**Kick-off memo: cordless tracked pool cleaner**

Owners of family pools want the floor and walls cleaned without a hose or a floating cable. We need a battery-powered robot on tracks that scrubs, sucks up debris and filters the water. We plan to sell 20,000 a year.

**Work.** Pools up to 8 × 4 m and 2 m deep. One charge gives a two-hour cycle at a mean draw of no more than 55 W, and the suction mouth should pass over floor and walls twice on average.

**Debris.** Hold at least 1.75 litres and retain grit of 0.2 mm. The owner empties it from above and may carry 2 kg of wet debris in the container.

**Handling.** It must fit a shelf space of 420 × 320 × 320 mm and weigh no more than 7 kg dry. People will pull it out full of water, with up to 150 N on any one handle. Water must then drain by itself. Someone will push an opened lid too far: allow 40 N at its edge. The scrubbing surface wears and must be replaceable without tools.

**Environment and safety.** Chlorinated water at 10 to 35 °C, and summer sun. Electrical housings to IP68 at 2 m. The 5.6 mm child's finger probe of IEC 61032 must not reach moving pump parts.

**Interface.** It charges from our existing 25.2 V, 1.5 A lithium-ion charger, which has a 5.5 × 2.1 mm barrel plug. The pack is therefore 21.6 V nominal.

**Cost.** Factory cost of €130 with battery, without charger. If a function can be had with fewer bought drives, I want to see that option first.

Processes and suppliers are open.

# The design

**What two hours and 80 m² ask for**

The floor is 32 m² and the walls, at 2 m deep, are 48 m². Two passes make 160 m². A mouth 170 mm wide at 0.16 m/s sweeps 0.17 × 0.164 × 7,200 = 200 m², or about 167 m² if a five-second turn follows each 4 m crossing.

The energy limit is 110 Wh. I allow the pump 1.8 A and travel 0.7 A: 2.5 A × 21.6 V = 54 W. Six cells in series match the charger. One string of 3.5 Ah would last 1.4 hours, so there are two in parallel, twelve 18650 cells in all.

The mechanical cases are 150 N on a grip, 40 N on the open lid, and 0.2 bar of water on the sealed housings.

**A flooded body with two dry boxes**

A sealed hull would need few inner seals. But one of 200 × 330 × 170 mm displaces 11 litres, and a 6 kg machine would float. So the body floods, and only the motor box and battery case stay dry. Four 6 mm deck vents let air out. Two foam floats trim the machine to an estimated 3.7 N in water, still to be tested.

The chassis is a tub 200 mm wide between the tracks, with its floor 14 mm up. The brush is in front, then the inlet and basket, with the motor box behind and the battery high at the rear. The basket lifts straight out under a clear lid.

**One travel motor, and steering by reversing**

Two gearmotors would steer freely, but they add a motor, a shaft seal and a bridge circuit. Two of 99 mm end to end also need 198 mm, against 194 mm inside the chassis. The cost aim decides for one.

Forward, a cross shaft drives both rear wheels. In reverse the left pinion freewheels and a springy backstop holds the left track, so the robot pivots about it. One motor turn moves the right track 73 mm; over 246 mm between tracks that is 17°. An encoder counts the turns. The price is that it always pivots the same way and cannot back up straight.

**From motor to track**

Two 27-tooth gears lead to the cross shaft. A 12-tooth pinion and a 48-tooth ring inside each rear wheel give 4:1. The motor's rated 0.6 N m becomes 2.4 N m, or 52 N at the track's 46 mm pitch radius. An estimated 0.15 N m for the brush takes 13 N of that. Weight in water and drag need about 5.2 N, which leaves the rest for track and seal friction.

At the 1.4 N m peak one pinion may carry everything: 1.4 / 0.009 = 156 N on its teeth, about 40 MPa in acetal, which yields near 65 MPa; fatigue is to be tested. The shafts are 8 mm stainless 316 in sealed ball bearings.

The TPU tracks are moulded 1 % short and stretched on, so there is no tensioner. Each run pulls with about 20 N. The wheels turn on acetal bushings over ribbed chassis stubs. All four wheels come from one mould.

**A brush that leaves the tracks independent**

A brush geared to both tracks would tie them together and stop the pivot. It therefore takes its drive from the right front wheel only, at four times wheel speed. Its soft mats hook into a dovetail in the roller, and the owner thumbs them out.

**Water path and pump**

Water enters the 170 × 30 mm mouth, narrows to 106 × 26 mm, passes a sprung flap and leaves the basket through about 420 cm² of 150-micron cloth. The basket holds just under 2 litres to its brim.

Between two hard edges, the basket would need about 0.3 mm of play over the inlet channel, and 0.2 mm grit could slip through there, round the cloth. So the channel ends 3.3 mm below the basket and carries a soft lip, moulded 4 mm high. The lip leans outward, so that the basket's floor bends it and need not squash it. The model shows it bent.

The three-bladed impeller is 55 mm across with a 50 mm lead. At 42 rev/s its no-slip flow is 17 m³/h, and I expect about half. Then 8 m³/h at 0.05 bar is 11 W; at 40 % efficiency the shaft needs 28 W. The motor gives 0.11 N m × 264 rad/s = 29 W. The 1 W left must also cover the drag of two lip seals, which isn't in this sum and may take several watts. It is to be measured before release; the impeller may need a smaller lead, or the shaft lighter seals.

The intake slots and the gap round the pump tower at the tube's foot are under 5 mm, against the 5.6 mm probe. From above, the blades lie 62 mm below the top of the outlet grille, which a hood covers.

The jet leaves upward and rearward, so on a wall it presses the robot on and helps it climb. It gives only about 3.5 N (2.2 kg/s × 1.6 m/s through the hood's 14 cm² mouth). Suction at the mouth must add to that, but at 0.43 m/s it brings only about 0.5 N (95 Pa × 0.0051 m²).

**Being lifted, and being leaned on**

One handle band forms a front and a rear grip. Four 4.2 mm screws tie it through the shell to pillars in the chassis. Pulling 150 N at the rear grip loads the rear pair with 150 × 263 / 158 = 250 N, or 125 N a screw. Over about 10 mm of full thread that is roughly 1 MPa of shear in the plastic.

The lid stops about 10 mm from its hinge axis. With 40 N at 210 mm, each of the two hinges sees about 420 N. Hence 4 mm hinge ribs, and braces under the rear cover.

**Materials and moulds**

At 20,000 a year the plastic pieces are injection moulded, with draft and mostly 2.5 to 3 mm walls:

- ASA for chassis, shell, handle, rear and side covers and outlet, because of the sun.
- Clear PC for the lid.
- Glass-filled PP for wheels, motor box and impeller; plain PP for basket, inlet and brush cores.
- Acetal for gears, bushings, latch and backstop.
- Flame-retardant PC-ABS round the cells.
- TPU for the tracks, TPE for the brush mats and for the lip moulded onto the inlet channel.

Shafts are turned and ground. The basket's foam seal, its cloth and the drain flap are die-cut. Motors, cells, bearings, seals, connectors and screws are bought.

**Sealing and wiring**

Each box closes on a 2 mm O-ring. The pump shaft has two lip seals and the travel shaft one. The battery case has a relief valve that opens at 0.3 bar.

One seven-core cable runs from a gland on the battery to an M12 plug on the motor box. Two electrodes keep the motors off in air, and a charger signal keeps them off while charging. Wires inside have loops, so that either cover comes away still plugged in.

**Assembly and service**

Motor block, battery block and top are built as units. The chassis receives inlet, drain, bearings and cross shaft, then the two blocks, the front float and the top. Outlet, brush, wheels, backstop, tracks and side covers follow. To free the impeller, the owner removes the hood's one screw and the tube's two, and draws the tube out upward.

**Check against the brief**

- Size: met, 365 × 290 × 281 mm over brush, button guard, wheel caps and rear grip, against 420 × 320 × 320 mm.
- Mass: met on paper, about 6 kg against 7 kg; to be weighed.
- Mean draw: to be tested. The motors' allowed currents come to 54 W, which leaves 1 W for the board.
- Two hours: met on paper when new, 7.0 Ah / 2.55 A = 2.7 h; not shown once aged, and to be tested. With a fifth lost to age and diode, 7.0 Ah × 0.8 / 2.55 A = 2.2 h at the full 55 W. That fifth is a guess, to be checked on the chosen cell; a loss above 27 % would call for larger cells or a lower draw. Cheaper cells of 2.55 Ah would give 5.1 Ah / 2.5 A = 2.04 h when new, and fall short once aged. The price is dearer cells and a longer charge, at least 7.0 Ah / 1.5 A = 4.7 h.
- Two passes: missed on the walls until the machine climbs them; otherwise to be tested. About 2.1 on average by area, but the path decides.
- Wall climbing: missed on paper, and the largest risk. With the jet at 45° and a friction coefficient of 0.5 on wet tile, jet and suction carry about 2.5 + 0.5 × (2.5 + 0.5) = 4.0 N of the 5.2 N of weight and drag. Larger floats and a narrower hood mouth must make up the rest; their sizes are to be worked out, and may cost floor grip and flow.
- Debris volume: met, just under 2 litres against 1.75.
- 0.2 mm grit: to be tested. The 150-micron cloth holds it, and the inlet's lip closes the way round the basket with 4.0 − 3.3 = 0.7 mm to spare. Moulding tolerances from channel to basket may use that up; they are to be added up, and the lip raised if they do. The basket must still seat fully on it. A clogged cloth raises the pressure inside the channel, which pushes the lip away from the basket, so the trial must include one.
- 2 kg in the basket: to be tested on its bail.
- 150 N lift: screw threads pass on paper, 1 MPa against about 25 MPa for ASA in shear; handle to be tested.
- 40 N on the lid: to be tested.
- Draining: missed when level. The slots start 24 − 17 = 7 mm above the tub's inner floor, which keeps back about 0.3 litres. They must reach down to it, with the drain flap and its grid lengthened to cover them, and the floor's three cross ribs need gaps; then to be tested.
- IP68 at 2 m, finger probe: to be tested.
- Brush change without tools: to be tested. The mats' seam may have to be turned outward by hand, against the gearmotor.
- Charger: the 5.5 × 2.1 mm plug fits. How full the pack gets is to be tested, because the protection module's blocking diode takes some of the 25.2 V.
- Chlorine, sun and 10 to 35 °C: to be tested. The latch and flap springs are 316 like the shafts, because the usual 304 and 301 resist chlorides less well.
- €130: not costed; a priced parts list is due before release. One travel motor, one wheel mould and no track tensioner serve it.

The backstop's arm also flexes at every wheel tooth, about 950 times a minute, and needs an endurance test.

The model that follows doesn't have the larger floats, the narrower hood mouth or the changes for draining yet. Next:

1. Calculate buoyancy and jet, then try a climb. Holds up release.
2. Run grit through the basket's inlet, with the cloth clean and clogged, and check that the basket seats fully on the lip. Holds up release.
3. Choose the make of the 3.5 Ah cells, check their loss with age, and time a full cycle. Holds up release.

design.py (build123d, millimetres) builds the pieces and their assembly, and ends with product, the parts list, where each made piece names the folder of its shop programs. Its other words: bodies: what moves as one, the first standing still; joins: how the copies of a body hold; joints: a tree, each at 0 in the pose drawn; after: joints that move first; holds_by: the pair that keeps a setting, or hand, or load; stops: copies that meet at the end of a range; couples: gears, screws, belts and cables; rolls: how it runs on the floor; springs: their two ends; cables: drawn only; order: each copy with the way it comes from, and how far; show: about six seconds of the product at work; comes_out: pulls right out; along: threaded on before the wire is fixed; bends: pressed aside as the other moves; in_place: wound, tied or threaded where it sits; yearly: how many are made in a year; spec: the ratings, loads, sizes and flows of such a product; drives: what moves each axis; tools: tool points with their payload. Part 1 of 3:

FILE: design.py
"""Cordless tracked pool cleaner. The front is toward -y; the origin lies on the floor, midway between the axles."""

import math
from functools import cache

from build123d import *


X, Y, Z = Vector(1, 0, 0), Vector(0, 1, 0), Vector(0, 0, 1)
SIDES = (-1, 1)
DRAFT, RIB_DRAFT = 1.0, 0.6
WALL, SKIN = 3.0, 2.5  # loaded housings; covers

# Thread-forming screws: diameter, pilot, clearance hole and boss
BIG, MID, SMALL = 4.2, 3.5, 2.9
PILOT = {BIG: 3.3, MID: 2.75, SMALL: 2.3}
CLEAR = {BIG: 4.6, MID: 3.9, SMALL: 3.3}
BOSS = {BIG: 9.0, MID: 7.5, SMALL: 6.4}

# Tracks and wheels
WHEELBASE, AXLE_Z = 250.0, 51.5
AXLE_Y = WHEELBASE / 2
TRACK_X, TRACK_W = 123.0, 40.0
BELT_IN, BELT_OUT, BELT_TOOTH = 44.3, 48.2, 3.0
FREE_SPAN, FREE_IN = 247.0, 43.6  # the track as moulded, 1 % short of its way round the wheels
STRAIGHT_LUGS, ARC_LUGS, LUG_FLANK = 12, 7, 15.0
WHEEL_TEETH = 4 * ARC_LUGS
WHEEL_X, WHEEL_W = TRACK_X - TRACK_W / 2, 36.0
WHEEL_FLANGE, WHEEL_ROOT, WHEEL_RIM, WHEEL_WEB = 2.5, 41.0, 38.9, (21.5, 24.5)
RING_FROM, HUB_D, HUB_END = 10.8, 28.0, 30.0
BUSH_D, BUSH_BORE, STUB_D, STUB_LONG, STUB_RIB = 22.0, 16.0, 18.0, 30.5, 2.4
BUSH_END, WHEEL_RIBS, END_PLAY = 2.8, 6, 0.4
GUSSET_R, GUSSET_HIGH = 36.0, 8.0  # a gusset at each stub's foot takes the track's pull into the wall
HUB_FROM = GUSSET_HIGH + 0.2  # where the bushing begins on its stub, and the hub in its wheel
CAP_R, CAP_FACE, DISC_D, DISC_STEM, DISC_SEAT = 43.9, 42.0, 20.0, 13.6, 38.0
SIDE_FACE, SIDE_HALF, SIDE_SCREW_Y, SIDE_SCREW_Z, SIDE_WELL = 143.0, 43.0, 59.0, 56.0, 29.0

# Gearing: motor gear, shaft gear, pinions, wheel rings
MODULE, PRESSURE, BACKLASH = 1.5, 20.0, 0.3
GEAR_TEETH, PINION_TEETH, RING_TEETH, PINION_SHIFT, FACE = 27, 12, 48, 0.35, 8.0
RING_SHIFT = 0.55  # more than the pinion's: the track draws the ring into mesh
PINION_OFF, GEAR_OFF = MODULE * (RING_TEETH - PINION_TEETH) / 2, MODULE * GEAR_TEETH
SHAFT_ANGLE, BRUSH_ANGLE, MOTOR_ANGLE, PIN_PHASE = 45.0, 217.5, 205.0, 7.5  # the shafts' pins stand PIN_PHASE ahead of a pinion's tooth
SHAFT_AT = Vector(0, AXLE_Y, AXLE_Z) + Y.rotate(Axis.X, SHAFT_ANGLE) * PINION_OFF
BRUSH_AT = Vector(0, -AXLE_Y, AXLE_Z) + Y.rotate(Axis.X, BRUSH_ANGLE) * PINION_OFF
MOTOR_AT = SHAFT_AT + Y.rotate(Axis.X, MOTOR_ANGLE) * GEAR_OFF
SHAFT_D, SHAFT_END, BRUSH_END, SHAFT_FIT, HUB_FIT, PIN_D, PIN_LONG = 8.0, 123.6, 108.5, 8.2, 8.1, 3.0, 14.0
HUB_PIN_X, PINION_PIN_X, PINION_X, PINION_HUB = 92.5, 108.5, 105.1, 8.2
CLIP_X, CLIP_GROOVE, CLIP_T, CLIP_SLOT = PINION_X + PINION_HUB + FACE + 0.3, 6.0, 0.7, 0.75  # DIN 6799 size 6
SHAFT_CHAMFER, ROD_CHAMFER = 0.5, 0.3
GEAR_X, GEAR_HUB, HUB_OD = 81.0, 7.0, 15.0
BEARING_D, BEARING_RACE, BEARING_W, SHAFT_HOLE = 16.0, 10.6, 5.0, 8.8  # 688-2RS, behind a narrow gap in the wall
SEAL_D, TRAVEL_SEAL_D, SEAL_W = 16.0, 18.3, 5.0  # lip seals 8 x 16 x 5 and 8 x 18 x 5, the latter with its rubber case's oversize

# Steering. Forward, both tracks are driven. In reverse the freewheel lets the left track go and the backstop holds it, so that the robot
# pivots about it, always the same way, and as far as the controller counts: 17 degrees a turn of the motor
RATCHET, RATCHET_STEPS, RATCHET_RAMP = (6.5, 8.8), 3, 53.0  # the freewheel's pocket: radii at a step, and the angle at which a ramp begins
PAWL_HOLE, PAWL_OUT = 3.2, 8.4
BACKSTOP_AT, BACKSTOP_PEG, BACKSTOP_PEG_BORE = Vector(0, 54.0, 80.0), 10.0, 5.4
BACKSTOP_X = (106.3, 113.8, 128.3)  # the inner edge of its arm and link, the link's outer edge, and the arm's
BACKSTOP_ANGLE, BACKSTOP_LONG, BACKSTOP_T = 45.0, 42.2, 1.6  # drawn as moulded, 0.3 into the wheel

# Brush
BRUSH_R, BRUSH_ROWS, CORE_END = 36.1, 12, 88.9  # the blades wipe the floor by 1
BLADE_PITCH, BLADE_GAP = 25.4, 2.4
CORE_D, CORE_DRAFT, FLOOD_HOLE = 38.0, 0.65, 6.5
MAT_T, MAT_STRETCH, MAT_SLIT, MAT_SEAM = 2.8, 0.3, 1.2, Rot(0, 0, 180 / BRUSH_ROWS)

# Chassis
HALF, FLOOR_Z, NOSE_Y, TAIL_Y, SEAM_Z = 100.0, 14.0, -163.0, 171.0, 123.0
BAY_Y, BAY_Z, RECESS_X, RECESS_Y, SEAM_GAP = -98.0, 80.0, 70.0, 158.0, 0.15
POSTS = [(85.0, -110.0, 157.5), (85.0, 48.0, 170.5)]  # x, y and the underside of the handle's lug
POST_D, LUG_W, LUG_HIGH = 16.0, 11.0, 14.0
MOUTH, THROAT, INLET_Y = (170.0, 30.0), (106.0, 26.0), -52.0  # throat and place
INLET_SCREWS = [(s * 48.0, INLET_Y + t * 25.0) for s in SIDES for t in SIDES]
DRAIN_SLOTS, DRAIN_PITCH, DRAIN_Z, DRAIN_SCREW, DRAIN_DEEP = 8, 11.0, (24.0, 44.0), (36.0, 56.0), 10.0

# Shell, dome and handle. A plan is (side: apex x, apex y, radius), (front: apex y, radius, corner), (rear: the same)
FLANK, REAR_END = (108.6, 6.0, 750.0), (141.0, 400.0, 40.0)
SHELL_PLAN, PLAN_Z = (FLANK, (-134.5, 400.0, 28.0), REAR_END), 200.0
APRON_PLAN = ((112.0, 6.0, 1050.0), (-172.0, 560.0, 7.0), (88.0, 3000.0, 7.0))
BAND_PLAN, BAND_GAP = (FLANK, (-157.0, 420.0, 42.0), REAR_END), 1.4
RIM = [(-145.0, 195.0), (0.0, 204.0), (150.0, 230.0)]
HOOD = [(-176.0, 109.5), (-150.0, 124.0), (-128.0, 132.0), (-106.0, 133.5), (-78.0, 129.0)]
HOOD_EDGE, TAIL_CUT = [(-176.0, 103.0), (-128.0, SEAM_Z)], (95.0, 111.0)
DECK_Z = 184.0
CROWN_Y, CROWN_Z, CROWN_R, SHOULDER_R = 85.0, 246.0, 760.0, 15.0
COVER_SCREWS, COVER_SEAT_Z = [(s * x, y) for s in SIDES for x, y in ((48.0, 120.0), (80.0, 99.0))], 226.0
FLOAT_HALF = 66.0
# The handle's lower edge (y, z), and its sections from the front round to the rear: distance along, width, top, depth of the outer shoulder
BAND_EDGE = [(-180, 161), (-140, 158), (-66, 157), (-10, 158), (30, 162), (60, 174), (85, 191), (106, 210), (118, 226), (128, 241), (142, 255), (170, 263)]
BAND_ROWS = [(0, 16, 183, 9), (60, 15.5, 183, 9), (90, 13.5, 185, 9), (110, 10, 189, 8), (130, 6.5, 194, 5), (180, 4.8, 197, 4), (235, 4.6, 199, 4), (268, 4.8, 206, 4),
             (295, 5.2, 222, 5), (324, 5.6, 244, 6), (348, 6.5, 259, 10), (372, 11, 269, 14), (396, 19, 275, 13), (425, 22.5, 279, 14), (470, 23, 281, 14)]
GRIP_ENDS, GRIP_CORE = (131.0, 344.0), 2.7  # the grips are hollow underneath, up to and from here, and no narrower inside than this
GRIP_VENTS = (60.0, 445.0)  # where their air leaves

# Lid and latch
HINGE_AT, HINGE_X, HINGE_W, HINGE_PIN, LID_OPEN = Vector(0, 74.5, 236.5), 60.0, 12.0, 4.0, 108.0  # open, it rests past centre
HINGE_RIB, HINGE_EYE, BRACE_END = 4.0, 6.0, 128.0  # ribs and braces
LID_END, COVER_FRONT, NOTCH_R = 80.5, 86.7, 38.5
LID_STOP, VENT_Y, VENT_D = 84.5, 30.0, 3.0
LATCH_AT, LATCH_HALF, LATCH_FRONT, LATCH_TOP, LATCH_PIN, LATCH_TURN = Vector(0, -137.3, 202.5), 30.5, -143.0, 215.5, 2.5, 14.0
CATCH_Y, CATCH_Z, CATCH_HALF = -140.0, 189.2, 14.0
SPRING_Z, SPRING_SEAT, SPRING_D, SPRING_WIRE = 209.0, -132.5, 5.0, 0.5
SPRING_LONG, SPRING_FREE, SPRING_COILS = SPRING_SEAT - LATCH_FRONT - SKIN, 11.0, 5

# Basket: 2 litres, 425 cm2 of mesh
BASKET_Y, BASKET_Z, BASKET_TOP, BASKET_FOOT, BASKET_WALL = -32.0, 62.0, (86.5, 66.0), (63.5, 42.0), 2.0
INLET_TOP = BASKET_Z - 3.3  # the inlet channel's top edge, which carries a soft lip
TAB_X, TAB_HALF, TAB_LONG = 50.0, 14.0, 9.0  # finger tabs
DECK_VENT_D, DECK_VENTS = 6.0, [(s * TAB_X, y) for s in SIDES for y in (-114.5, 76.0)]  # under the tabs and the rear cover
BAIL_AT, BAIL_T, BAIL_LEG, BAIL_BAR, BAIL_EAR, BAIL_UP = Vector(0, BASKET_Y, DECK_Z + 4), 4.0, 4.5, 7.5, 95.4, 95.0
KEY_OUT, KEY_HIGH = 4.5, 15.0
WINDOW_Z, CORNER_POST, MULLION, MESH_T, MESH_LAP = (88.0, 177.0), 6.0, 8.0, 0.3, 2.5
SEAL_GROOVE, SEAL_HIGH, SEAL_SQUEEZE = 4.4, 5.0, 1.5
FLAP_AT, FLAP_HALF, FLAP_LONG, FLAP_T, FLAP_OPEN, FLAP_PIN = Vector(0, -31.0, 70.0), 58.0, 38.0, 1.8, 70.0, 3.0
COIL_X, COIL_R, COIL_WIRE, COIL_PITCH, COIL_TURNS, COIL_LEG, COIL_PRELOAD = -54.8, 2.1, 0.5, 0.7, 6, 14.0, 30.0

# Pump and outlet
PUMP_Y, TUBE_D, TUBE_BORE, COLLAR_D, COLLAR_Z, GRILLE_D, CELL_PITCH = 81.0, 62.0, 55.6, 72.0, (234.0, 243.0), 53.0, 12.0
COWL_R, COWL_HIGH, COWL_LIP, COWL_WALL, COLLAR_R = 31.5, 15.0, -5.0, 2.0, 4.0
TUBE_TOP = COLLAR_Z[1] - COWL_WALL
TUBE_FOOT, TUBE_DRAFT, TUBE_FLANGE, TUBE_HOLE = 109.0, 0.55, 76.6, 64.4
TUBE_SCREWS = [(s * 20.0, -29.3) for s in SIDES]
SLOT_HIGH, SLOT_PITCH, SLOT_ROWS = 5.0, 7.2, 7
PUMP_D, PUMP_Z, IMPELLER_Z, IMPELLER_HIGH, IMPELLER_D, BLADES = 42.0, (80.0, 143.0), 161.0, 20.0, 55.0, 3
IMPELLER_HUB, SHAFT_FLAT, FLAT_LONG = 14.0, 3.0, 7.0

# Motor block
BOX_X, BOX_Y, BOX_Z, BOX_R, BOX_FLANGE, LID_T = 69.0, (30.0, 132.0), (31.0, 96.0), 9.0, 4.5, 3.5
BOX_MID, BOX_PITCH = sum(BOX_Y) / 2, 40.0
BOX_SCREWS = [((k - 1.5) * BOX_PITCH, y) for k in range(4) for y in (BOX_Y[0] - 6, BOX_Y[1] + 6)] + [(s * (BOX_X + 6), BOX_MID) for s in SIDES]
BOX_FEET = [(s * BOX_PITCH, y) for s in SIDES for y in (BOX_Y[0] - 12, BOX_Y[1] + 12)]
CORD, GROOVE_W, GROOVE_DEEP = 2.0, 2.7, 1.55
MOTOR_D, MOTOR_FACE, MOTOR_LONG, MOTOR_SHAFT, MOTOR_PCD, MOTOR_SEAT = 36.0, 65.0, 99.0, 22.0, 28.0, 69.6
MOTOR_PILOT, MOTOR_BORE, PILOT_LONG, CAN_D, SADDLE_X = 18.0, 18.1, 3.5, 35.4, -18.0
PLATE_T, SEALED_HOLE, ELECTRODE_Z, ELECTRODES = 1.5, 3.2, 98.0, [(34.0, 42.0), (54.0, 42.0)]
STRAP_SCREW, STRAP_TAP, STRAP_W, M3_CLEAR = 31.0, 12.5, 16.0, 3.4
BOARD_AT, BOARD, BOARD_R, BOARD_T, BOARD_HOLE = Vector(0, 61.0, 39.0), (116.0, 50.0), 2.0, 1.6, (53.5, 20.5)
PLUGS = {"J1": (-46.0, 4.0), "J2": (-14.0, 19.0), "J3": (-42.0, 19.0), "J4": (20.0, 18.0), "J5": (-41.0, -18.0), "J7": (37.0, -20.0)}  # supply, travel motor, encoder, pump, button, water
PLUG_PITCH = {"J1": 3.96, "J2": 2.5, "J4": 3.96, "J7": 2.0}  # JST VH, XH, VH; the others are JST PH
SOCKET_AT, PANEL_THREAD = Vector(-50.0, 54.0, BOX_Z[1]), 12.0

# Battery block
CASE_X, CASE_Y, CASE_Z, CASE_ROOM, CASE_WALL, WING_Y = 96.8, (114.0, 171.0), (98.0, 181.5), 80.0, 3.5, 95.4
CASE_MID = sum(CASE_Z) / 2
CASE_RIBS, CASE_RIB_PITCH, BACK_Y, BACK_R = 7, 7.0, 180.5, 900.0
CASE_SCREWS = [(s * 88.3, CASE_MID + k * 31.0) for s in SIDES for k in (-1, 0, 1)]
CASE_EARS = [(s * 30.0, z + t * 2.2, t) for s in SIDES for t, z in zip(SIDES, CASE_Z)]  # x, z, and down or up
CASE_TAB = (57.0, 88.0)
BUTTON_AT, CHARGE_AT, TETHER_X = Vector(0, BACK_Y - 1.5, 152.0), Vector(68.0, BACK_Y - 2, 128.0), 38.0  # heights
GUARD_D, GUARD_Y = 33.0, 182.5
GLAND_AT, RELIEF_AT = (Vector(s * 68.0, CASE_Y[0], 160.0) for s in SIDES)
CELL_D, CELL_LONG, CELL_GRID, CELL_COLUMNS, PACK_Y = 18.4, 65.0, 19.8, 6, 138.6  # 18650 cells, 6S2P
HOLDER_RING, HOLDER_FOOT, HOLDER_DEEP, LINK_T, LINK_W = 22.2, 5.0, 6.0, 0.3, 8.0
BMS_AT, BMS, BMS_PAD = Vector(-36.0, 160.3, CASE_MID), (44.0, 60.0), (158.4, 163.8)
OUTPUT_PLUG, CHARGE_PLUG, BUTTON_PLUG = (11.8, 5.5, 7.0, 3.0), (6.0, 4.0, 5.0, 3.0), (7.0, 3.6, 4.0, 3.5)  # wide, high, length in and out of the socket


def tan(degrees):
    return math.tan(math.radians(degrees))


def polar(radius, degrees):
    return Vector(radius, 0).rotate(Axis.Z, degrees)


def peg(d, at, way, long, draft=RIB_DRAFT):
    """A round boss, or the pin of a hole: d across at its root, narrowing along its way."""
    root = Plane(origin=at, z_dir=way)
    return Solid.make_cone(d / 2, d / 2 - long * tan(draft), long, root) if draft else Solid.make_cylinder(d / 2, long, root)


def pilot(size, at, way, deep):
    """The cored hole in which a screw forms its thread."""
    return peg(PILOT[size] + 0.1, at, way, deep, 0.55)


def block(x, y, z, way=Z, draft=RIB_DRAFT, r=0.0):
    """A rib, pad or pocket between the limits x, y and z: full size at its root, narrowing along its way."""
    size = Vector(*(abs(b - a) for a, b in (x, y, z)))
    long = abs(size.dot(way))
    root = Plane(origin=Vector(*(sum(limits) / 2 for limits in (x, y, z))) - way * long / 2, x_dir=Y if way.X else X, z_dir=way)
    wide, high = abs(size.dot(root.x_dir)), abs(size.dot(root.y_dir))
    with BuildPart() as part:
        with BuildSketch(root):
            RectangleRounded(wide, high, r) if r else Rectangle(wide, high)
        extrude(amount=long, taper=draft)
    return part.part


def facing(at, way, x_dir=None):
    return Plane(origin=at, x_dir=x_dir, z_dir=way).location


def about(middle, half):
    return middle - half, middle + half


def across(*runs, half=200.0):
    """A side profile in y and z, drawn right across the robot. A run given as a tuple is a smooth curve, as a list straight lines."""
    with BuildPart() as part:
        with BuildSketch(Plane.YZ):
            with BuildLine():
                for run, following in zip(runs, runs[1:] + runs[:1]):
                    if isinstance(run, tuple):
                        Spline(*run)
                    elif len(run) > 1:
                        Polyline(*run)
                    Line(run[-1], following[0])
            make_face()
        extrude(amount=half, both=True)
    return part.part


def plan(shape, grow=0.0):
    """An outline of four large arcs and four corner arcs, offset by grow."""
    (apex, apex_y, flank_r), front, rear = shape
    flank, halves = Vector(apex - flank_r, apex_y), []
    for sign, (end_y, end_r, corner_r) in zip(SIDES, (front, rear)):
        end = Vector(0, end_y - sign * end_r)
        a, b, d = flank_r - corner_r, end_r - corner_r, (end - flank).length
        corner = flank + (end - flank).normalized().rotate(Axis.Z, sign * math.degrees(math.acos((a * a + d * d - b * b) / (2 * a * d)))) * a
        out_end, out_flank = (corner - end).normalized(), (corner - flank).normalized()
        halves.append([Vector(0, end_y + sign * grow), *(corner + out * (corner_r + grow) for out in (out_end, (out_end + out_flank).normalized(), out_flank))])
    right = [*halves[0][1:], Vector(apex + grow, apex_y), *halves[1][:0:-1]]
    points = [*right, halves[1][0], *(Vector(-p.X, p.Y) for p in right[::-1]), halves[0][0], right[0]]
    return Face(Wire([Edge.make_three_point_arc(*points[k:k + 3]) for k in range(0, 16, 2)]))


def upright(shape, grow, z0, z1, draft=DRAFT):
    """A plan drawn from z0 to z1, narrowing as it goes."""
    with BuildPart() as part:
        with BuildSketch(Plane(origin=(0, 0, z0), x_dir=X, z_dir=Z)) as sketch:
            add(plan(shape, grow))
        face = sketch.sketch.face()
        extrude(face if face.normal_at().Z * (z1 - z0) > 0 else -face, amount=abs(z1 - z0), taper=draft)
    return part.part


def eased(rows, s):
    """The values of a table at s, on curves that pass through its rows and never overshoot them."""
    rates = [[(v - u) / (b[0] - a[0]) for u, v in zip(a[1:], b[1:])] for a, b in zip(rows, rows[1:])]
    slopes = [rates[0], *([2 * p * q / (p + q) if p * q > 0 else 0 for p, q in zip(a, b)] for a, b in zip(rates, rates[1:])), rates[-1]]
    k = max([0] + [i for i in range(len(rows) - 1) if rows[i][0] <= s])
    h = rows[k + 1][0] - rows[k][0]
    t = (s - rows[k][0]) / h
    return [(1 + 2 * t) * (1 - t) ** 2 * a + t * (1 - t) ** 2 * h * p + t * t * (3 - 2 * t) * b + t * t * (t - 1) * h * q
            for a, b, p, q in zip(rows[k][1:], rows[k + 1][1:], slopes[k], slopes[k + 1])]


# ---------------------------------------------------------------- shell, handle, cover and lid

def shell_wall(inset, z0, z1):
    return upright(SHELL_PLAN, (PLAN_Z - z0) * tan(DRAFT) - inset, z0, z1)


def under_rim(lift=0.0):
    """All that lies below the seam between the shell and its lid and cover."""
    rim = tuple((y, z + lift) for y, z in RIM)
    return across(rim, [(260, rim[-1][1]), (260, 60), (-260, 60), (-260, rim[0][1])])


def under_shell(lift=0.0):
    """All that lies below the shell's lower edge, which steps up at the rear over the battery."""
    edge = [(y, z + lift) for y, z in HOOD_EDGE]
    top = DECK_Z - SKIN + lift
    return across([(-260, edge[0][1]), *edge, (TAIL_CUT[0] - lift, SEAM_Z + lift), (TAIL_CUT[1] - lift, top), (260, top)], [(260, 40), (-260, 40)])


def apron(inset):
    """The hood over the brush and the ledge that runs back from it above the tracks."""
    hood = tuple((y, z - inset * 1.08) for y, z in HOOD)
    return upright(APRON_PLAN, 0.4 - inset, 100, 140) & across(hood, [(100, hood[-1][1]), (100, 90), (HOOD[0][0], 90)])


def pocket(post, side, grow=0.0):
    """The niche in the shell's wall that takes a lug of the handle."""
    x, y, z = post
    return block((side * (x - LUG_W / 2 - 1 - grow), side * 135), about(y, LUG_W / 2 + 1.2 + grow), (z - grow, 215), -Z, RIB_DRAFT, 3 + grow)


def basket_window(grow):
    return block(about(0, BASKET_TOP[0] + grow), about(BASKET_Y, BASKET_TOP[1] + grow), (DECK_Z - 2 * SKIN, DECK_Z + 1), Z, 0, 3 + grow)


def cover_post(at, inset):
    return peg(15.4 - 2 * inset, (*at, DECK_Z - SKIN), Z, COVER_SEAT_Z - DECK_Z + SKIN - inset, DRAFT)


def shell_room(inset):
    """The inside of the shell, below its deck."""
    with BuildPart() as part:
        add(shell_wall(inset, 95, DECK_Z - inset))
        add(apron(inset))
        add([pocket(post, s, inset) for post in POSTS for s in SIDES], mode=Mode.SUBTRACT)
        add([cover_post(at, inset) for at in COVER_SCREWS])
    return part.part


@cache
def make_shell():
    front = SHELL_PLAN[1][0]
    with BuildPart() as part:
        add(shell_wall(0, 98, 240) & under_rim())
        add(apron(0))
        add(upright(SHELL_PLAN, -1.9, 240, DECK_Z, RIB_DRAFT), mode=Mode.SUBTRACT)  # the tray above the deck
        add([cover_post(at, 0) for at in COVER_SCREWS])
        add(shell_room(SKIN), mode=Mode.SUBTRACT)
        # baffles at the nose and round the battery, so that the pump draws through the mouth
        add(block(about(0, HALF - 2), (NOSE_Y, NOSE_Y + 2), (104, 125), -Z) & apron(1.2))
        add([block((s * (CASE_X - 5), s * 112), (TAIL_CUT[0] - 2.9, TAIL_CUT[0] - 0.1), (SEAM_Z - 1, DECK_Z - 1), -Z) & shell_wall(1.2, 95, DECK_Z) for s in SIDES])
        add(under_shell(), mode=Mode.SUBTRACT)
        add([block((s * (CASE_X - 5.5), s * (CASE_X - 3.3)), (TAIL_CUT[0] - 2, CASE_Y[0] - 0.3), (CASE_Z[1] - 9.5, DECK_Z - 1), -Z) for s in SIDES])
        add([pocket(post, s) for post in POSTS for s in SIDES], mode=Mode.SUBTRACT)
        add(basket_window(0.5), mode=Mode.SUBTRACT)
        add(block(about(0, 4.6), (BASKET_Y, BASKET_Y + BASKET_TOP[1] + KEY_OUT + 0.6), (DECK_Z - SKIN, DECK_Z), Z, 0, 1.5), mode=Mode.SUBTRACT)  # notch for the basket's key
        add(peg(TUBE_HOLE, (0, PUMP_Y, DECK_Z - 5), Z, 8, 0), mode=Mode.SUBTRACT)
        add([peg(DECK_VENT_D, (*at, DECK_Z - SKIN), Z, SKIN, 0) for at in DECK_VENTS], mode=Mode.SUBTRACT)  # the body's air leaves here, so that the robot sinks
        add([peg(BOSS[SMALL], (x, PUMP_Y + y, DECK_Z - SKIN), -Z, 6) for x, y in TUBE_SCREWS])
        add([pilot(SMALL, (x, PUMP_Y + y, DECK_Z), -Z, SKIN + 6) for x, y in TUBE_SCREWS], mode=Mode.SUBTRACT)
        add([peg(CLEAR[BIG], (s * x, y, z - 5), Z, 6, 0) for x, y, z in POSTS for s in SIDES], mode=Mode.SUBTRACT)
        add([peg(CLEAR[MID], (*at, COVER_SEAT_Z - 5), Z, 6, 0) for at in COVER_SCREWS], mode=Mode.SUBTRACT)
        # recess behind the latch; the catch, with its ramp and a pad behind the wall
        add(block(about(0, LATCH_HALF + 6), (front - 8, front + 0.9), (DECK_Z - 1, 205), -Z, RIB_DRAFT), mode=Mode.SUBTRACT)
        add(across([(front + 2, CATCH_Z - 0.1), (CATCH_Y, CATCH_Z), (CATCH_Y, CATCH_Z + 0.8), (CATCH_Y + 3, CATCH_Z + 4.4)], [(front + 2, CATCH_Z + 4.8)], half=CATCH_HALF))
        add(block(about(0, CATCH_HALF + 3), (front + 1.5, front + 4.4), (DECK_Z, CATCH_Z + 5)))
    return part.part


def under_band(lift=0.0):
    edge = tuple((y, z + lift) for y, z in BAND_EDGE)
    return across(edge, [(260, edge[-1][1]), (260, 100), (-260, 100), (-260, edge[0][1])])


@cache
def band_path():
    """The handle's inner outline, and where its front middle lies on it."""
    outline = plan(BAND_PLAN, BAND_GAP).outer_wire()
    return outline, outline.param_at_point((0, BAND_PLAN[1][0] - BAND_GAP, 0))


def band_station(s):
    """At the distance s from the handle's front middle: the place on its inner outline, the way out, and its row of sizes."""
    outline, start = band_path()
    t = (start + s / outline.length) % 1
    return outline.position_at(t), outline.tangent_at(t).cross(Z), eased(BAND_ROWS, min(abs(s), outline.length - abs(s)))


def grip_vent(s):
    """A hole through a grip's inner wall, close under its crown: where it starts in the hollow, and its way out."""
    at, out, (_, top, _) = band_station(s)
    way = Y * math.copysign(1, -out.Y)
    return at + Z * (top - SKIN - 2.8) - way * (SKIN + 2), way


def band_section(s, inset=0.0):
    """The handle's cross-section at the distance s from its front middle."""
    at, out, (width, top, shoulder) = band_station(s)
    low, = eased(BAND_EDGE, at.Y)
    inset = min(inset, (width - GRIP_CORE) / 2)
    top, foot, nose = top - inset, low - 9 - inset, min(0.2 * width, 3) * (1 - inset / 4)
    shoulder -= 0.6 * inset
    lean = lambda z: inset + (z - low) * tan(0.8 - 0.06 * inset)
    inner, outer = lambda z: at + out * lean(z) + Z * z, lambda z: at + out * (width - lean(z)) + Z * z
    crest = inner(top) + out * nose
    return Wire([Edge.make_line(inner(foot), inner(top - nose)), Edge.make_bezier(inner(top - nose), inner(top), crest),
                 Edge.make_bezier(crest, crest + (outer(top) - crest) * 0.45, outer(top - 0.6 * shoulder), outer(top - shoulder)),
                 Edge.make_line(outer(top - shoulder), outer(foot)), Edge.make_line(outer(foot), inner(foot))])


def band_loft(s0, s1, inset=0.0):
    count = round((s1 - s0) / 12)
    return Solid.make_loft([band_section(s0 + (s1 - s0) * k / count, inset) for k in range(count + 1)])


def lug_wall(y):
    """A little inside the handle's wall, at y."""
    return FLANK[0] + BAND_GAP - (y - FLANK[1]) ** 2 / (2 * FLANK[2]) + 1.8


def band_lug(post):
    """A lug with a boss for the screw, and a gusset up the handle's inner face."""
    x, y, z = post
    wall = lug_wall(y)
    with BuildPart() as part:
        add(block((x - LUG_W / 2, wall), about(y, LUG_W / 2), (z, z + 3.5), Z, RIB_DRAFT, 2.6))
        add(peg(BOSS[BIG], (x, y, z), Z, LUG_HIGH))
        with BuildSketch(Plane.XZ.offset(-y), mode=Mode.PRIVATE) as gusset:
            Polygon((x, z + 1), (wall, z + 1), (wall, z + 24), (x + 3, z + LUG_HIGH - 1), (x, z + LUG_HIGH - 1), align=None)
        add(extrude(gusset.sketch, amount=2, both=True, mode=Mode.PRIVATE) & block((x - 1, wall + 1), about(y, 1.3), (z, z + 25)))
    return part.part


@cache
def make_handle():
    half = band_path()[0].length / 2
    with BuildPart() as part:
        add(band_loft(-12, half + 12))
        add(under_band(), mode=Mode.SUBTRACT)
        add([band_lug(post) for post in POSTS])
        add([band_loft(-8, GRIP_ENDS[0], SKIN), band_loft(GRIP_ENDS[1], half + 8, SKIN)], mode=Mode.SUBTRACT)
        split(bisect_by=Plane.YZ)
        add([pilot(BIG, (x, y, z), Z, LUG_HIGH) for x, y, z in POSTS], mode=Mode.SUBTRACT)
        add([peg(VENT_D, *grip_vent(s), 7, 0) for s in GRIP_VENTS], mode=Mode.SUBTRACT)
        mirror(about=Plane.YZ)
    return part.part


@cache
def dome(inset):
    """The one crowned shape from which the lid and the rear cover are cut."""
    with BuildPart() as part:
        add(shell_wall(inset + 0.3, 180, 260))
        with Locations((0, CROWN_Y, CROWN_Z - CROWN_R)):
            Sphere(CROWN_R - inset, rotation=(0, 90, 0), mode=Mode.INTERSECT)
        fillet(part.faces().sort_by(Axis.Z)[-1].edges(), SHOULDER_R - inset)
    return part.part


def ahead_of(y, lean):
    """All that lies in front of a seam at y, which leans by its draft."""
    return across([(y - 56 * tan(lean), 180), (y + 34 * tan(lean), 270)], [(-260, 270), (-260, 180)])


def outlet_notch():
    return peg(2 * NOTCH_R + 0.8, (0, PUMP_Y, 260), -Z, 60, 0)


def outlet_bead():
    """The raised ring that lid and cover carry round the outlet."""
    return (peg(2 * NOTCH_R + 7, (0, PUMP_Y, 240), Z, 10, 3) & dome(-1.0)) - dome(1.2)


def seal_frame(grow):
    """A prism on the middle line of the basket's seal, offset by grow: its limits in x and y, and its corner radius."""
    middle = SEAL_GROOVE / 2 + grow
    return about(0, BASKET_TOP[0] + middle), about(BASKET_Y, BASKET_TOP[1] + middle), 3 + middle


def hinge_rib(x):
    """Runs from the sealing frame round the pin. When the open lid is pushed back, the pin bears on the solid roof of its slot."""
    front, foot = BASKET_Y + BASKET_TOP[1] + 2, HINGE_AT.Z - HINGE_EYE
    with BuildPart() as part:
        add(block(about(x, HINGE_RIB / 2 + 0.1), (front, LID_END - 0.1), (foot, 246), -Z))
        fillet(part.edges().filter_by(Axis.X).group_by(Axis.Z)[0].sort_by(Axis.Y)[-1], HINGE_EYE / 2)
    return part.part


def hinge_slot(x, way):
    """Each pin lies in two slots, one open to the rear and one open downward, which together shut it in."""
    with BuildPart() as part:
        with BuildSketch(Plane.YZ.offset(x)):
            with Locations(Vector(HINGE_AT.Y + 6 * way.Y, HINGE_AT.Z + 6 * way.Z)):
                SlotCenterToCenter(12, HINGE_PIN + 0.25, rotation=90 * way.Z)
        extrude(amount=HINGE_RIB / 2 + 0.2, both=True)
    return part.part


def latch_well(cheek):
    """The raised border round the latch; its two ends are the cheeks for the latch's pin."""
    high = (195, 218.5)
    with BuildPart() as part:
        add(block(about(0, cheek + 3.4), (LATCH_FRONT - 12, -121), high, Z, RIB_DRAFT, 9))
        add(block(about(0, cheek + 0.25), (LATCH_FRONT - 20, -123.4), high, -Z, RIB_DRAFT, 6.5), mode=Mode.SUBTRACT)
        add(block(about(0, 2 * cheek), (LATCH_FRONT, -100), high), mode=Mode.INTERSECT)
    return part.part


RIB_OFF = (HINGE_W + HINGE_RIB) / 2 + 0.3
HINGE_RIBS = [(s * (HINGE_X + t * RIB_OFF), Y if t < 0 else -Z) for s in SIDES for t in SIDES]
SEAL_TOP = DECK_Z + BASKET_WALL + SEAL_HIGH


@cache
def make_lid():
    (ox, oy, o_r), (ix, iy, i_r) = seal_frame(1.15), seal_frame(-0.6)
    rib_z, cheek = (SEAL_TOP - SEAL_SQUEEZE, 246), LATCH_HALF + 0.3
    with BuildPart() as ribs:
        add(block(ox, oy, rib_z, -Z, 0.55, o_r))  # closes on the basket's seal
        add(block(ix, iy, rib_z, Z, 0.55, i_r), mode=Mode.SUBTRACT)
        add([hinge_rib(x) - hinge_slot(x, way) for x, way in HINGE_RIBS])
        add([block(about(s * 53, 1.2), (-131, oy[0] + 1), (204, 230), -Z) for s in SIDES])
        add([block((s * 46, s * 56), about(-105.5, 0.9), (213, 230), -Z) for s in SIDES])
        add(dome(1.2), mode=Mode.INTERSECT)
    with BuildPart() as thumb:  # oval pad with three ribs, where the lid is pressed shut
        with BuildSketch(Plane.XY.offset(210)):
            with Locations((0, oy[0])):
                SlotOverall(42, 21)
        extrude(amount=25)
        add(dome(-0.5), mode=Mode.INTERSECT)
        add([block(about(0, half), about(oy[0] + y, 0.9), (210, 235), Z, 0, 0.8) & dome(-1.0) for y, half in ((-5.5, 8), (0, 12.5), (5.5, 8))])
    with BuildPart() as part:
        add(dome(0))
        add(thumb.part)
        add(latch_well(cheek))
        add(block(about(0, 4.8), (SPRING_SEAT - 1, -126), (195, SPRING_Z + 2.4), Z, 0))  # spring seat
        add(block(about(0, SPRING_D / 2 + 0.2), (SPRING_SEAT - 3, SPRING_SEAT), (SPRING_Z - 3, SPRING_Z + 3), Z, 0), mode=Mode.SUBTRACT)
        add(dome(SKIN), mode=Mode.SUBTRACT)
        add([under_rim(), across([(LID_END - 14, 200), (LID_END - 14, 214.3), (LID_END + 3, 218.6)], [(LID_END + 3, 200)])], mode=Mode.SUBTRACT)  # the heel is eased, to swing clear
        add(outlet_bead() & ahead_of(LID_END - 1.8, -DRAFT))
        add(outlet_notch(), mode=Mode.SUBTRACT)
        add(ahead_of(LID_END, -DRAFT), mode=Mode.INTERSECT)
        add([block(about(s * HINGE_X, HINGE_W / 2 + 0.25), (HINGE_AT.Y - 0.5, LID_END + 2), (HINGE_AT.Z, 250), Z, 0) for s in SIDES], mode=Mode.SUBTRACT)
        add(peg(VENT_D, (0, VENT_Y, HINGE_AT.Z), Z, 12, 0), mode=Mode.SUBTRACT)  # lets the air out of the basket
        add(ribs.part)
        add(peg(LATCH_PIN - 0.01, LATCH_AT - X * 40, X, 80, 0), mode=Mode.SUBTRACT)
    return part.part


def hinge_lug(side):
    with BuildPart() as part:
        add(block(about(side * HINGE_X, HINGE_W / 2 + 0.2), about(HINGE_AT.Y, 3.8), (212, HINGE_AT.Z + 3.5)))
        fillet(part.edges().filter_by(Axis.X).group_by(Axis.Z)[-1], 3.3)
        add(block(about(side * HINGE_X, HINGE_W / 2 + 0.2), (HINGE_AT.Y, COVER_FRONT + 1), (212, HINGE_AT.Z - 3)))
        add(block(about(side * (HINGE_X - RIB_OFF), 3.4), (LID_STOP, COVER_FRONT + 2), (212, 250)) & dome(0.4))  # stops the lid, in line with its rib
    return part.part


def hinge_brace(x):
    """A rib under the rear cover, behind a lug's side wall."""
    side = across([(COVER_FRONT, 222), (100, 224), (110, 229), (BRACE_END, 238), (BRACE_END, 250)], [(COVER_FRONT, 250)])
    return block(about(x, 1.2), (COVER_FRONT + 1, BRACE_END - 0.5), (220, 246), -Z) & side & dome(1.2)


@cache
def make_rear_cover():
    with BuildPart() as part:
        add(dome(0))
        add(outlet_bead())
        add(ahead_of(COVER_FRONT, DRAFT), mode=Mode.SUBTRACT)
        add(block(about(0, 98), (64, COVER_FRONT + 1), (205, 225), Z, 0, 5) & under_rim(SKIN))  # shelf under the lid's hinges
        add([hinge_lug(s) for s in SIDES])
        add(dome(SKIN) - ahead_of(COVER_FRONT + SKIN, DRAFT), mode=Mode.SUBTRACT)
        add(under_rim(), mode=Mode.SUBTRACT)
        add([block(about(s * HINGE_X, HINGE_W / 2 - 3.2), (HINGE_AT.Y - 0.6, COVER_FRONT - 0.2), (210, HINGE_AT.Z - 6.5)) for s in SIDES], mode=Mode.SUBTRACT)
        add([hinge_brace(s * HINGE_X + t * (HINGE_W / 2 - 1.4)) for s in SIDES for t in SIDES])
        add(outlet_notch(), mode=Mode.SUBTRACT)
        add([peg(BOSS[MID] + 0.4, (*at, 246), -Z, 246 - COVER_SEAT_Z) & dome(1.2) for at in COVER_SCREWS])
        add([pilot(MID, (*at, COVER_SEAT_Z), Z, 12.5) for at in COVER_SCREWS], mode=Mode.SUBTRACT)
        add(peg(HINGE_PIN - 0.04, HINGE_AT - X * 80, X, 160, 0), mode=Mode.SUBTRACT)
    return part.part


@cache
def make_latch():
    back, wall = LATCH_FRONT + SKIN, SHELL_PLAN[1][0]
    hook_top, hook_tip = CATCH_Z - 0.3, LATCH_AT.Y - 0.1  # the hook bears in front of the pin, so that a pull on the lid draws it in
    stroke = (SPRING_Z - LATCH_AT.Z) * tan(LATCH_TURN)
    with BuildPart() as part:
        with BuildSketch(Plane.XZ.offset(-back)):
            with Locations((0, (LATCH_TOP + CATCH_Z - 4.5) / 2)):
                RectangleRounded(2 * LATCH_HALF, LATCH_TOP - CATCH_Z + 4.5, 2)
        extrude(amount=SKIN)
        chamfer(part.faces().sort_by(Axis.Y)[0].edges(), 0.8)
        add(block(about(0, LATCH_HALF - 1), (back, wall + 1), (LATCH_TOP - SKIN, LATCH_TOP), Y) & block(about(0, LATCH_HALF), (back - 20, wall), about(LATCH_TOP, 5), Z, 0, 8))  # finger plate
        for s in SIDES:  # ears
            add(block((s * (LATCH_HALF - 3), s * LATCH_HALF), (back, LATCH_AT.Y + 2.9), about(LATCH_AT.Z, 4), Y))
        # hook with its lead-in, the heel that rests on the lid, and the spring's peg, which is also the stop
        add(across([(back, hook_top), (hook_tip, hook_top - 0.05), (hook_tip, hook_top - 0.9), (hook_tip - 2.4, hook_top - 3.4)], [(back, hook_top - 3.5)], half=CATCH_HALF - 1))
        add(block(about(0, 4), (back, wall + 0.25), (196, 198), Y))
        add(peg(SPRING_D - 2 * SPRING_WIRE - 0.4, (0, back, SPRING_Z), Y, SPRING_LONG - stroke - 0.4))
        add(peg(LATCH_PIN + 0.2, LATCH_AT - X * 40, X, 80, 0), mode=Mode.SUBTRACT)
    return part.part


@cache
def make_latch_spring():
    with BuildPart() as part:
        with BuildSketch():
            Circle(SPRING_D / 2)
            Circle(SPRING_D / 2 - SPRING_WIRE, mode=Mode.SUBTRACT)
        extrude(amount=SPRING_LONG)
    return part.part


def pin_profile(d, long):
    """A headed pin, knurled where it is pressed in: (radius, z) from the tip to the top of the head."""
    rim, high = 0.85 * d, 0.36 * d
    return [(0, -long), (d / 2 - ROD_CHAMFER, -long), (d / 2, ROD_CHAMFER - long), (d / 2, 0), (rim, 0), (rim, high - ROD_CHAMFER), (rim - ROD_CHAMFER, high), (0, high)]


def headed_pin(d, long):
    with BuildPart() as part:
        with BuildSketch(Plane.XZ):
            Polygon(*pin_profile(d, long), align=None)
        revolve(axis=Axis.Z)
    return part.part


HINGE_PIN_LONG, LATCH_PIN_LONG, FLAP_PIN_LONG = 21.0, 68.0, 130.0
HINGE_PIN_HEAD, LATCH_PIN_HEAD, FLAP_PIN_HEAD = HINGE_X - HINGE_PIN_LONG / 2, LATCH_HALF + 3.7, BASKET_FOOT[0] + 2.05


@cache
def make_hinge_pin():
    return headed_pin(HINGE_PIN, HINGE_PIN_LONG)


@cache
def make_latch_pin():
    return headed_pin(LATCH_PIN, LATCH_PIN_LONG)


@cache
def make_flap_pin():
    return headed_pin(FLAP_PIN, FLAP_PIN_LONG)


# ---------------------------------------------------------------- outlet; built on the pump's axis

def tube_bore(z):
    return TUBE_BORE + 2 * (TUBE_TOP - z) * tan(TUBE_DRAFT)


@cache
def make_outlet():
    """Centred on the pump's tower and screwed to the deck. Under the hood both screws can be reached, and the tube draws out upward to free the impeller."""
    top, grille = TUBE_TOP, TUBE_TOP - WALL
    with BuildPart() as part:
        with BuildSketch(Plane.XZ):
            Polygon((tube_bore(TUBE_FOOT + 1) / 2, TUBE_FOOT + 1), (tube_bore(TUBE_FOOT) / 2 + 0.6, TUBE_FOOT), (TUBE_D / 2 + 0.6, TUBE_FOOT), (TUBE_D / 2 + 0.3, DECK_Z - 0.05),
                    (TUBE_FLANGE / 2, DECK_Z + 0.03), (TUBE_FLANGE / 2, DECK_Z + SKIN - 0.03), (TUBE_D / 2 + 0.2, DECK_Z + SKIN + 0.05),
                    (TUBE_D / 2 - 0.2, top), (0, top), (0, grille), (tube_bore(grille) / 2, grille), align=None)
        revolve(axis=Axis.Z)
        with BuildSketch(Plane.XY.offset(grille)):  # honeycomb, with a boss for the hood in its middle cell
            cells = [polar(CELL_PITCH * i, 30) + polar(CELL_PITCH * j, 90) for i in range(-3, 4) for j in range(-3, 4)]
            with Locations(*(at for at in cells if 0 < at.length < TUBE_D / 2 + 1)):
                RegularPolygon(CELL_PITCH / 2 - 0.65, 6, major_radius=False)
            Circle(GRILLE_D / 2 + 0.8, mode=Mode.INTERSECT)
        extrude(amount=top - grille, mode=Mode.SUBTRACT)
        add(peg(BOSS[SMALL] + 0.6, (0, 0, grille), -Z, 7))
        add(pilot(SMALL, (0, 0, top), -Z, 8.5), mode=Mode.SUBTRACT)
        # intake slots, too low for the 5.6 child's finger of IEC 61032, and notches for the screws
        add([block((s * 1.5, s * 23), (t * 10, t * 36), about(TUBE_FOOT + 5.5 + SLOT_PITCH * row, SLOT_HIGH / 2), -t * Y, DRAFT, 2)
             for s in SIDES for t in SIDES for row in range(SLOT_ROWS)], mode=Mode.SUBTRACT)
        add([block(about(x, CLEAR[SMALL] / 2 + 0.2), (y - 12, y + 1.9), (DECK_Z - 1, DECK_Z + SKIN + 1), Z, 0, 1.7) for x, y in TUBE_SCREWS], mode=Mode.SUBTRACT)
    return part.part


def cowl(inset):
    with BuildPart() as part:
        with BuildSketch(Plane.XZ):
            with Locations((0, -3)):
                Ellipse(COWL_R + 0.4 - inset, COWL_HIGH + 3 - inset)
            Rectangle(50, 50, align=Align.MIN, mode=Mode.INTERSECT)
        revolve(axis=Axis.Z)
    return part.part


def cowl_mouth(z0):
    with BuildPart() as part:
        with BuildSketch(Plane.XY.offset(COWL_HIGH + 1)) as mouth:
            with Locations(Rot(0, 0, -90)):
                Circle(GRILLE_D / 2 + 0.3)
            with Locations((0, COWL_LIP)):
                Rectangle(80, 40, align=(Align.CENTER, Align.MAX), mode=Mode.SUBTRACT)
            fillet(mouth.vertices().group_by(Axis.Y)[0], 7)
        extrude(-mouth.sketch.face(), amount=COWL_HIGH + 1 - z0, taper=DRAFT)
    return part.part


def collar(inset):
    with BuildPart() as part:
        add(peg(COLLAR_D - 2 * inset, (0, 0, COLLAR_Z[0] - COLLAR_Z[1]), Z, COLLAR_Z[1] - COLLAR_Z[0] - inset, DRAFT))
        fillet(part.edges().group_by(Axis.Z)[-1], COLLAR_R - inset)
    return part.part


@cache
def make_outlet_hood():
    """Caps the outlet tube and turns the jet to the rear. The top of its collar is z = 0."""
    with BuildPart() as part:
        add([cowl(0), collar(0)])
        add([cowl(COWL_WALL), collar(COWL_WALL), peg(2 * (COWL_R - COWL_WALL), (0, 0, -COWL_WALL), Z, COWL_WALL, 0), cowl_mouth(-1)], mode=Mode.SUBTRACT)
        add(block(about(0, 4.9), (COWL_LIP - 2, COWL_LIP + 0.6), (-COWL_WALL, COWL_HIGH - 1.4), Z, RIB_DRAFT))
        add(block(about(0, 4.6), (COWL_LIP - 5, 4.8), (-COWL_WALL, 0), Z, 0, 4.4) & block(about(0, 6), (COWL_LIP - 1, 6), (-COWL_WALL, 0), Z, 0))
        add(block(about(0, 2.8), (-9.2, -CELL_PITCH / 2 - 0.6), (-COWL_WALL - 2.5, COWL_HIGH - 1.6), -Z))  # keys the hood in the grille's front cell
        add(peg(CLEAR[SMALL], (0, 0, 0), -Z, COWL_WALL, 0), mode=Mode.SUBTRACT)
    return part.part


# ---------------------------------------------------------------- tracks, wheels and brush; built along z, which points outward

def gear_outline(teeth, shift=0.0, thin=BACKLASH / 2, tip=None, root=None, z=0.0):
    """An involute gear with a tooth on +x. thin is taken off each tooth's thickness."""
    pitch = MODULE * teeth / 2
    base = pitch * math.cos(math.radians(PRESSURE))
    tip, root = tip or pitch + MODULE * (1 + shift), root or pitch - MODULE * (1.25 - shift)
    involute = lambda r: math.degrees(math.sqrt(max(r / base, 1) ** 2 - 1) - math.acos(min(base / r, 1)))
    half = lambda r: math.degrees((math.pi * MODULE / 2 + 2 * shift * MODULE * tan(PRESSURE) - thin) / (2 * pitch)) + involute(pitch) - involute(r)
    start, step, edges = max(root, base), 360 / teeth, []
    radii = (start, (start + tip) / 2, tip)
    for k in range(teeth):
        at = lambda r, side, turn=0: polar(r, (k + turn) * step + side * half(r)) + Z * z
        edges += [Edge.make_three_point_arc(*(at(r, -1) for r in radii)), Edge.make_line(at(tip, -1), at(tip, 1)),
                  Edge.make_three_point_arc(*(at(r, 1) for r in radii[::-1])), Edge.make_line(at(root, 1), at(root, -1, 1))]
        if start > root:
            edges += [Edge.make_line(at(root, -1), at(start, -1)), Edge.make_line(at(start, 1), at(root, 1))]
    return Wire(edges)


def belt_station(k):
    """The place k lug pitches along the track, from above its rear axle: origin on the line of the axles, z pointing out."""
    lap, k = divmod(k, STRAIGHT_LUGS + ARC_LUGS)
    along, turn = min(k, STRAIGHT_LUGS), max(k - STRAIGHT_LUGS, 0) * 180 / ARC_LUGS
    return Rot(0, 0, 180 * lap) * Plane(origin=(FREE_SPAN / 2 - along * FREE_SPAN / STRAIGHT_LUGS, 0, 0), x_dir=Z, z_dir=polar(1, 90 + turn)).location


def belt_loop(radius, width, edge=0.0):
    with BuildPart() as part:
        with BuildSketch():
            SlotCenterToCenter(FREE_SPAN, 2 * radius)
        extrude(amount=width / 2, both=True)
        if edge:
            chamfer(part.edges().filter_by(Plane.XY), edge)
    return part.part


def tread_lug():
    """A fork that opens toward +x, with its stem reaching the other edge."""
    edge = TRACK_W / 2
    with BuildPart() as part:
        for z in (BELT_OUT - 1.2, AXLE_Z + 0.4):
            flare = (AXLE_Z - 1.5 - z) * tan(LUG_FLANK)
            outer = [(x, y + flare) for x, y in ((-edge, 1.9), (-10, 2.4), (-1, 5.2), (9, 7.2), (edge, 6.4))]
            inner = [(x, y - flare) for x, y in ((edge, 2.7), (10, 3.6), (2, 2.5))]
            with BuildSketch(Plane.XY.offset(z)):
                with BuildLine():
                    Spline(*outer)
                    Line(outer[-1], inner[0])
                    Spline(*inner, (flare - 1.5, 0), tangents=((-1, 0.12), (0, -1)))
                    mirror(about=Plane.XZ)
                    Line((-edge, -outer[0][1]), outer[0])
                make_face()
        loft(ruled=True)
    return part.part

@cache
def make_track():
    """TPU of 80 Shore A, at its moulded length: stretched over the wheels, each run pulls with about 20 N."""
    lugs, lug, crown = 2 * (STRAIGHT_LUGS + ARC_LUGS), tread_lug(), belt_loop(AXLE_Z, TRACK_W - 0.4, 2.2)
    tooth = block(about(0, TRACK_W / 2 - 3.4), about(0, 3.0), (FREE_IN - BELT_TOOTH, FREE_IN + 0.5), -Z, 18)
    with BuildPart() as part:
        add(belt_loop(BELT_OUT, TRACK_W))
        add(belt_loop(FREE_IN, TRACK_W + 2), mode=Mode.SUBTRACT)
        add([(belt_station(k) * Rot(0, 0, 180 * k) * lug) & crown for k in range(lugs)] + [belt_station(k / 2) * tooth for k in range(2 * lugs)])
    return part.part


def wheel_outline(z):
    """The wheel's outer teeth at the height z, with their draft."""
    less, step, points = z * tan(0.55), 360 / WHEEL_TEETH, []
    for k in range(WHEEL_TEETH):
        for r, half in ((WHEEL_ROOT, -2.5), (BELT_IN - 0.05, -1.6), (BELT_IN - 0.05, 1.6), (WHEEL_ROOT, 2.5)):
            points.append(Vector(r - less, math.copysign(abs(half) - less, half), z).rotate(Axis.Z, (k + 0.5) * step))
    return Wire.make_polygon(points)


def ring_gaps(z):
    less, pitch = (z - RING_FROM) * tan(RIB_DRAFT), MODULE * RING_TEETH / 2
    return gear_outline(RING_TEETH, RING_SHIFT, 2.2 * less - BACKLASH / 2 - 0.15, pitch + MODULE * (1.25 + RING_SHIFT) - less, pitch - 0.65 - less, z)


def running_bore(z):
    return BUSH_D + 0.4 - 2 * z * tan(0.55)


@cache
def make_wheel():
    """Toothed for the track outside, with a ring gear inside."""
    with BuildPart() as part:
        add(Solid.make_loft([wheel_outline(WHEEL_FLANGE), wheel_outline(WHEEL_W)], ruled=True))
        Cylinder(BELT_IN - 0.02, WHEEL_FLANGE, align=(Align.CENTER, Align.CENTER, Align.MIN))
        add(peg(2 * WHEEL_RIM, (0, 0, 0), Z, RING_FROM), mode=Mode.SUBTRACT)
        add(Solid.make_loft([ring_gaps(RING_FROM), ring_gaps(WHEEL_WEB[0])], ruled=True), mode=Mode.SUBTRACT)
        add(peg(2 * WHEEL_RIM - 1.2, (0, 0, WHEEL_W), -Z, WHEEL_W - WHEEL_WEB[1]), mode=Mode.SUBTRACT)
        add([peg(HUB_D + 0.4, (0, 0, WHEEL_WEB[0]), -Z, WHEEL_WEB[0] - HUB_FROM), peg(HUB_D, (0, 0, WHEEL_WEB[1]), Z, HUB_END - WHEEL_WEB[1])])
        with PolarLocations(0, WHEEL_RIBS):
            add(block((HUB_D / 2 - 1, WHEEL_RIM), about(0, 1), (WHEEL_WEB[1], HUB_END)))
        with PolarLocations(26, WHEEL_RIBS, 180 / WHEEL_RIBS):
            Hole(6.5)
        add(peg(running_bore(0), (0, 0, 0), Z, HUB_END, 0.55), mode=Mode.SUBTRACT)
        chamfer(part.edges().filter_by(GeomType.CIRCLE).filter_by_position(Axis.Z, *about(HUB_FROM, 0.1)).sort_by(SortBy.RADIUS)[0], 0.6)
    return part.part


@cache
def make_wheel_cap():
    """Dished cover; its rim guides the track's teeth and its hub is pressed on the wheel's and keyed by the ribs."""
    face = [(DISC_D / 2 + 0.4, CAP_FACE - 0.8), (13.5, CAP_FACE), (19, CAP_FACE - 1.1), (27, CAP_FACE - 2.2), (36, CAP_FACE - 1.4), (41, CAP_FACE - 1), (CAP_R, CAP_FACE - 2.6)]
    back = [(CAP_R - 2.4, WHEEL_W + 2.4), (36, CAP_FACE - 3.7), (27, CAP_FACE - 4.5), (HUB_D / 2 + 2.2, CAP_FACE - 3.2)]
    sleeve, bore, seat = WHEEL_WEB[1] + 0.3, DISC_STEM / 2 + 0.3, DISC_SEAT - END_PLAY
    with BuildPart() as part:
        with BuildSketch(Plane.XZ):
            with BuildLine():
                Spline(*face)
                Polyline(face[-1], (CAP_R + 0.05, WHEEL_W), (CAP_R - 2.3, WHEEL_W), back[0])
                Spline(*back)
                Polyline(back[-1], (HUB_D / 2 + 2, sleeve), (HUB_D / 2 - 0.04, sleeve), (HUB_D / 2 - 0.04 - (seat - 2.2 - sleeve) * tan(RIB_DRAFT), seat - 2.2),
                         (bore, seat - 2.2), (bore, seat), (DISC_D / 2 + 0.3, seat), face[0])
            make_face()
        revolve(axis=Axis.Z)
        with PolarLocations(0, WHEEL_RIBS):
            add(block((HUB_D / 2 - 1, HUB_D / 2 + 3), about(0, 1.15), (WHEEL_WEB[1], HUB_END)), mode=Mode.SUBTRACT)
    return part.part


@cache
def make_wheel_disc():
    """Clamps the bushing on its stub and keeps wheel and cap on."""
    foot, top = HALF + STUB_LONG + BUSH_END - WHEEL_X, CAP_FACE - 1.2
    with BuildPart() as part:
        add(peg(DISC_STEM, (0, 0, DISC_SEAT), -Z, DISC_SEAT - foot))
        add(peg(DISC_D, (0, 0, DISC_SEAT), Z, top - DISC_SEAT, 3))
        add(peg(9.2, (0, 0, top), -Z, top - foot - SKIN), mode=Mode.SUBTRACT)
        Hole(CLEAR[BIG] / 2, 60)
        fillet(part.edges().group_by(Axis.Z)[-1], 0.8)
    return part.part


def stub_ribs(grow, long):
    """The four ribs of an axle stub, which key its bushing."""
    return [block(about(0, a + grow), about(0, b + grow), (0, long)) for a, b in ((STUB_D / 2, STUB_RIB / 2 + 0.2), (STUB_RIB / 2 + 0.2, STUB_D / 2))]


@cache
def make_wheel_bushing():
    """Seats on its stub's end, clear of the gusset; the chassis' side is z = 0."""
    flange = WHEEL_X - HALF - 0.2
    with BuildPart() as part:
        add(peg(running_bore(HALF - WHEEL_X + HUB_FROM) - 0.4, (0, 0, HUB_FROM), Z, STUB_LONG + BUSH_END - HUB_FROM, 0.55))
        chamfer(part.edges().group_by(Axis.Z)[-1], 0.6)
        add(peg(HUB_D, (0, 0, HUB_FROM), Z, flange, 0))
        add([peg(BUSH_BORE, (0, 0, 0), Z, STUB_LONG), *stub_ribs(0.06, STUB_LONG)], mode=Mode.SUBTRACT)
        Hole(CLEAR[BIG] / 2, 60)
    return part.part


def scoop(lift):
    """The crescent pressed into the side cover: a tilted disc that fades out upward."""
    return Pos(0, -15, lift) * Rot(8, 0, 0) * Pos(0, 117, 0) * peg(258, (0, 0, 0), Z, 30, -30)


@cache
def make_side_cover():
    """Its outer face is z = 0, its middle on the line of the axles."""
    screws = [(s * SIDE_SCREW_Y, SIDE_SCREW_Z - AXLE_Z) for s in SIDES]
    guide = BELT_IN - BELT_TOOTH - 0.8
    with BuildPart() as part:
        with BuildSketch():
            Rectangle(WHEELBASE - 40, 2 * SIDE_HALF)
            with GridLocations(WHEELBASE, 1, 2, 1):
                Circle(CAP_R + 1.2, mode=Mode.SUBTRACT)
        extrude(amount=-SKIN)
        add(scoop(-SKIN) & block(about(0, 66), (-34, -12), (-6, -1), Z, 0))
        add(scoop(0), mode=Mode.SUBTRACT)
        for s in SIDES:  # guides behind the track's two runs
            add(block(about(0, AXLE_Y - 29), (s * (guide - 2.4), s * guide), (HALF - SIDE_FACE, -SKIN), -Z))
        add([peg(11.8, (*at, -SKIN), -Z, SIDE_WELL - SKIN) for at in screws])
        add([peg(7.8, (*at, 0), -Z, SIDE_WELL - SKIN) for at in screws], mode=Mode.SUBTRACT)
        with Locations(*screws):
            Hole(CLEAR[MID] / 2, SIDE_WELL + 1)
    return part.part


def shaft_bore(waist):
    """Two core pins meet at the waist, where the bore fits its shaft."""
    return [peg(HUB_FIT, (0, 0, waist), Z * s, 16, -0.55) for s in SIDES]


def seam_prism(near, far, grow):
    """Runs along the roller at the mat's seam, on +x. near and far: radius and half width at the flange; grow: 1 if it opens toward the middle by the core's draft, -1 if it closes."""
    with BuildPart() as part:
        for z in (0, CORE_END):
            more = grow * z * tan(CORE_DRAFT)
            with BuildSketch(Plane.XY.offset(z)):
                Polygon(*((r - more, s * (half + 1.4 * more)) for s, (r, half) in ((-1, near), (-1, far), (1, far), (1, near))), align=None)
        loft(ruled=True)
    return part.part


def dovetail():
    return seam_prism((CORE_D / 2 - 4.5, 4.6), (CORE_D / 2 + 2, 2.3), 1)


def mat_slit():
    return block((CORE_D / 2 - 6.5, CORE_D / 2 + MAT_T), about(0, MAT_SLIT / 2 + 0.1), (-1, CORE_END + 1), -X, DRAFT)
